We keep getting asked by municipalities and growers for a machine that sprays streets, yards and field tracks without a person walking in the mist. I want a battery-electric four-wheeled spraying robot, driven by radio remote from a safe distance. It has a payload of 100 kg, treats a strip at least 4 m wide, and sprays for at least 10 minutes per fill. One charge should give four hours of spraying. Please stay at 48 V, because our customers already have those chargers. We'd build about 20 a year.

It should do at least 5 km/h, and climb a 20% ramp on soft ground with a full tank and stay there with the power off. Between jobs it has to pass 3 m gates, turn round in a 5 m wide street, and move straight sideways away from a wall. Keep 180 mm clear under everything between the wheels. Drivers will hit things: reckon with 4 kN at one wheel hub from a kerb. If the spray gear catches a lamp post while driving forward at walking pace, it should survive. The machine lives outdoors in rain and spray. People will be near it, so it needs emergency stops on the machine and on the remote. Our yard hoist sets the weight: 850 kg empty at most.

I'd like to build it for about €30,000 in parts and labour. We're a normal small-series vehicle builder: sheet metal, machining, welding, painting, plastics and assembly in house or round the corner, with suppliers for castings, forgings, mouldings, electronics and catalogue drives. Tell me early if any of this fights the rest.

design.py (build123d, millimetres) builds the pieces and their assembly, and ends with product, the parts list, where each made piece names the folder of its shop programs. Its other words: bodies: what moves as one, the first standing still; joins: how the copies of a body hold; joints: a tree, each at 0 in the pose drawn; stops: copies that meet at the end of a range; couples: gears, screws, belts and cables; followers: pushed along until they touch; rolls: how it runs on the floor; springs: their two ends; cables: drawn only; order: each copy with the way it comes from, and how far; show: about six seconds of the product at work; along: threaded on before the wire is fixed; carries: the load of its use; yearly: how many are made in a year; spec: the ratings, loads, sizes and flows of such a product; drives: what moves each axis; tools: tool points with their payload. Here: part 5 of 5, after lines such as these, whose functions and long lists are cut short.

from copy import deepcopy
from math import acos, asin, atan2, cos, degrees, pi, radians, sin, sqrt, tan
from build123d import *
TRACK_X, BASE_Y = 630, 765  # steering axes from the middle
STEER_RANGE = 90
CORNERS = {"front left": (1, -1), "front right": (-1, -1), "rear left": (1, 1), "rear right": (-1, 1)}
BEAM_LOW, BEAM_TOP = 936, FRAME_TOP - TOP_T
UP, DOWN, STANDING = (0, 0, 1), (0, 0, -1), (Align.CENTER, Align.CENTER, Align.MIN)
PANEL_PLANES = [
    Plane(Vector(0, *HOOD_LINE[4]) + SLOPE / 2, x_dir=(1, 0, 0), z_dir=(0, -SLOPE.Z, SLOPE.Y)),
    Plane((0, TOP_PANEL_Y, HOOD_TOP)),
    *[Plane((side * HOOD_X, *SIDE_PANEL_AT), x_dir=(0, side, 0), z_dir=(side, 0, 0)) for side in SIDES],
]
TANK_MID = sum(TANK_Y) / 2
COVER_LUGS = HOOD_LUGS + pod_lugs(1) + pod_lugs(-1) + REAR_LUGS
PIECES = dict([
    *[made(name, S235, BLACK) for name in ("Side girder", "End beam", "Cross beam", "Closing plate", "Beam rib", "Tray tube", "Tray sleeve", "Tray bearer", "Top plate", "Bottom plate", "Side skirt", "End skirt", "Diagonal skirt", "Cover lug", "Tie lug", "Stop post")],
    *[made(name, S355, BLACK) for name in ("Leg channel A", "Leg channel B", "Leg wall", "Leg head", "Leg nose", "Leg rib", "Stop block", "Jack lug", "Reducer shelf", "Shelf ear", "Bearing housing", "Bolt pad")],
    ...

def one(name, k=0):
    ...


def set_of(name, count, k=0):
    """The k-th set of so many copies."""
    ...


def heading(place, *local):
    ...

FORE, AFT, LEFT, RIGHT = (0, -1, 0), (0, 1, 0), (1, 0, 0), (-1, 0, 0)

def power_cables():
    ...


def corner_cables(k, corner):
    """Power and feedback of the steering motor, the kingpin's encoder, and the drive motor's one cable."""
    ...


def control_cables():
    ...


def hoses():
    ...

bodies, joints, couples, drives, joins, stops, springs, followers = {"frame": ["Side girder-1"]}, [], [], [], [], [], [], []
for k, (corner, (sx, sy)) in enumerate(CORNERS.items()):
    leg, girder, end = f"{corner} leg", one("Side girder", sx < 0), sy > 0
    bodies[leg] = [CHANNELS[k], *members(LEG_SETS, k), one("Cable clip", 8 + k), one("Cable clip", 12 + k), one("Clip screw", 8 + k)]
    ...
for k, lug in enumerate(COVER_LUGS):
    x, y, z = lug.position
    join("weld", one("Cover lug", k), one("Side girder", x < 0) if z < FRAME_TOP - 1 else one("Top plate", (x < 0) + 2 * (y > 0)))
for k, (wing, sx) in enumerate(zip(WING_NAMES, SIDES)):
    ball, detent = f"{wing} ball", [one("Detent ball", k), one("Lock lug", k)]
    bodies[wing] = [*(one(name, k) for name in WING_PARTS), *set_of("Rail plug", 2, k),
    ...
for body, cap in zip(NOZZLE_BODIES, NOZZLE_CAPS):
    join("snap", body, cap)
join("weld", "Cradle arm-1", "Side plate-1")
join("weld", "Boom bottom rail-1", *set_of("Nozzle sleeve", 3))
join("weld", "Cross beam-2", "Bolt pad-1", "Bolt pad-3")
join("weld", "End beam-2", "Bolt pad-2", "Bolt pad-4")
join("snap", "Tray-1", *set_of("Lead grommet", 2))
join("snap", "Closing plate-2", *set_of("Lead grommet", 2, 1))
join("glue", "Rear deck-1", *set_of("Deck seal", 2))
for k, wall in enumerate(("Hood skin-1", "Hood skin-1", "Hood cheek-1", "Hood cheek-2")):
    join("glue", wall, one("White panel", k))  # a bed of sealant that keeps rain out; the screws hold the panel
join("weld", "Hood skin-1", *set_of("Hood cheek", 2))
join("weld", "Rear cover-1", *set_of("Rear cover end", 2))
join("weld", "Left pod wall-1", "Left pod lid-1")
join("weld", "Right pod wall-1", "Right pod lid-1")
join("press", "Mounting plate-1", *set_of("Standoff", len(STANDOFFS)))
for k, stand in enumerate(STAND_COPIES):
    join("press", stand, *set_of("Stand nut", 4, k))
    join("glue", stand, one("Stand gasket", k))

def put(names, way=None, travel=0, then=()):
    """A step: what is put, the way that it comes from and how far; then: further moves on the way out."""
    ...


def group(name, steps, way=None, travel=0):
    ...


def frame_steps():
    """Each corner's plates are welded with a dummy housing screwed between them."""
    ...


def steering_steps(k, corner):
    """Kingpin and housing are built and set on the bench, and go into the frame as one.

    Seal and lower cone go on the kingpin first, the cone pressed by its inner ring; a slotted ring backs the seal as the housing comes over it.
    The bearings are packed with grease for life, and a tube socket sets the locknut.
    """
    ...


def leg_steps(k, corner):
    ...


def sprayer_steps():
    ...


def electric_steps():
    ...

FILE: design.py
def cover_steps():
    def stop_box(k):
        return [put([one(name, k) for name in ("Stop box", "Stop box gland", "Stop box lid", "Stop button")], UP, 30), put(set_of("Stop box screw", 2, k), DOWN, 200)]

    hood = [put("Hood skin-1"), put("Hood cheek-1", LEFT, 40), put("Hood cheek-2", RIGHT, 40), put(["Beacon base-1", "Beacon lens-1"], UP, 30), put(set_of("Beacon screw", 2), DOWN, 380)]
    for k, plane in enumerate(PANEL_PLANES):
        hood += [put(one("White panel", k), plane.z_dir, 150), put(set_of("Panel screw", 4, k), plane.z_dir, 150)]
    deck = [put("Rear deck-1"), put("Deck seal-1", FORE, 30), put("Deck seal-2", AFT, 30)]
    rear = [put("Rear cover-1"), put("Rear cover end-1", LEFT, 30), put("Rear cover end-2", RIGHT, 30), *stop_box(1)]
    screws = [put(one("Cover screw", k), heading(lug, 0, 0, 1), 60, [(0, 0, 500)]) for k, lug in enumerate(COVER_LUGS)]
    return [*group("hood", hood, UP, 400), *screws[:4], *group("deck", deck, UP, 450), put(set_of("Deck screw", 4), UP, 400), *group("rear cover", rear, UP, 400), *screws[10:],
            *group("left pod", [put("Left pod wall-1"), put("Left pod lid-1", UP, 30)], LEFT, 300),
            *group("right pod", [put("Right pod wall-1"), put("Right pod lid-1", UP, 30), *stop_box(0)], RIGHT, 300), *screws[4:10]]


def steered(*angles):
    return {f"{corner} steering": angle for corner, angle in zip(CORNERS, angles)}


SPIN = round(degrees(atan2(BASE_Y, TRACK_X)))  # each wheel square to the diagonal, for turning on the spot

product = {
    "name": "Four-wheel-steer spraying robot",
    "yearly": 20,
    "pieces": PIECES,
    "bodies": bodies,
    "joins": joins,
    "joints": joints,
    "stops": stops,
    "couples": couples,
    "followers": followers,
    "springs": springs,
    "drives": drives,

    "tools": [{"on": "Tank-1", "at": [0, TANK_MID, BEAM_LOW], "payload_kg": 100}],
    "rolls": {"along": list(FORE), "wheels": [[f"{corner} wheel", one("Tyre", k)] for k, corner in enumerate(CORNERS)]},
    "carries": [{"on": set_of("Cradle arm", 2), "newtons": 1000}],
    # 51.2 V, 200 A: battery, main fuse, isolator, contactor, plus bar (35 mm2), and back by the minus bar. The charging socket has the 50 A branch fuse.
    #   The computer keeps the sum of all drives under 200 A, and each corner under 100 A. The brake chopper (3 kW) holds the bars under 60 V when the battery takes no charge.
    #   Each corner's controller hangs on both bars (16 mm2, fused 100 A). Its channel 1 feeds the drive motor (45 A, 85 A peak) by a 20 mm flexing cable with M40 plugs:
    #   4 x 10 mm2, and pairs for brake and encoder. Channel 2 feeds the steering motor (33 A, 50 A peak; 4 x 6 mm2, 15 mm, M40), with its encoder (7 mm)
    #   and the kingpin's encoder (5 mm). CAN runs from the computer through all four controllers.
    # 24 V, 10 A, of which 5.8 A are used: from the converter, which is fed ahead of the contactor through the 10 A branch fuse, to the IO board's fuse. It feeds the computer (0.6 A)
    #   with the receiver (0.1 A), the beacon (0.3 A), both lamps (1.5 A), the safety relay (0.2 A) and, through that relay, contactor (0.4 A), brakes (4 x 0.6 A) and spray valve (0.3 A).
    # 24 V, 25 A: from the pump converter to the pump alone (4.6 A, 23 A at its start). The board switches only its enable input, and its 7.5 A fuse on the plus bar opens if the pump stalls.
    # Stop: each of the safety relay's two channels runs through one contact of both stop buttons and of the receiver; the board's watchdog switches its supply.
    #   Each output is two force-guided contacts in series. They open (1) the contactor's coil, (2) safe torque off at all controllers, (3) the only supply of the four spring brakes,
    #   which therefore close whatever the bars hold, and (4) the board's rail for valve and pump. The reset button, in series with the contactor's mirror contact, alone restarts it.
    # Spray: sump, cock, strainer, pump (10 L/min), valve, and seven nozzles that pass 7.9 L/min at 3 bar. The pump runs steadily: the regulator spills the rest,
    #   or all of it with the valve shut, through the agitator jet into the tank. The cock and the jet's check valve shut the tank off for cleaning the strainer.
    # A lead's cores are drawn as one cable; its lugs, plugs and ties are left out
    "cables": [*power_cables(), *(line for k, corner in enumerate(CORNERS) for line in corner_cables(k, corner)), *control_cables(), *hoses()],
    "order": [*frame_steps(), *electric_steps(), *sprayer_steps(), *(step for k, corner in enumerate(CORNERS) for step in steering_steps(k, corner) + leg_steps(k, corner)), *cover_steps()],
    "show": [
        {"light": True, "move": {"roll": 1400}, "seconds": 1.5, "steady": True},
        {"move": steered(25, 20, -25, -20), "seconds": 0.8},
        {"move": steered(-SPIN, SPIN, SPIN, -SPIN), "seconds": 1},
        {"move": steered(*[STEER_RANGE] * 4), "seconds": 1},
        {"move": steered(0, 0, 0, 0), "seconds": 0.8},
        {"move": {"roll": 0}, "seconds": 1.5, "steady": True},
    ],
    "spec": {
        "grams": 650000,
        "volts": 48,
        "watts": 1200,  # at walking pace on the level, spraying
        "run_hours": 4,
        "loads": [{"on": "Wheel hub-1", "newtons": 4000, "way": list(AFT)}],
    },
}
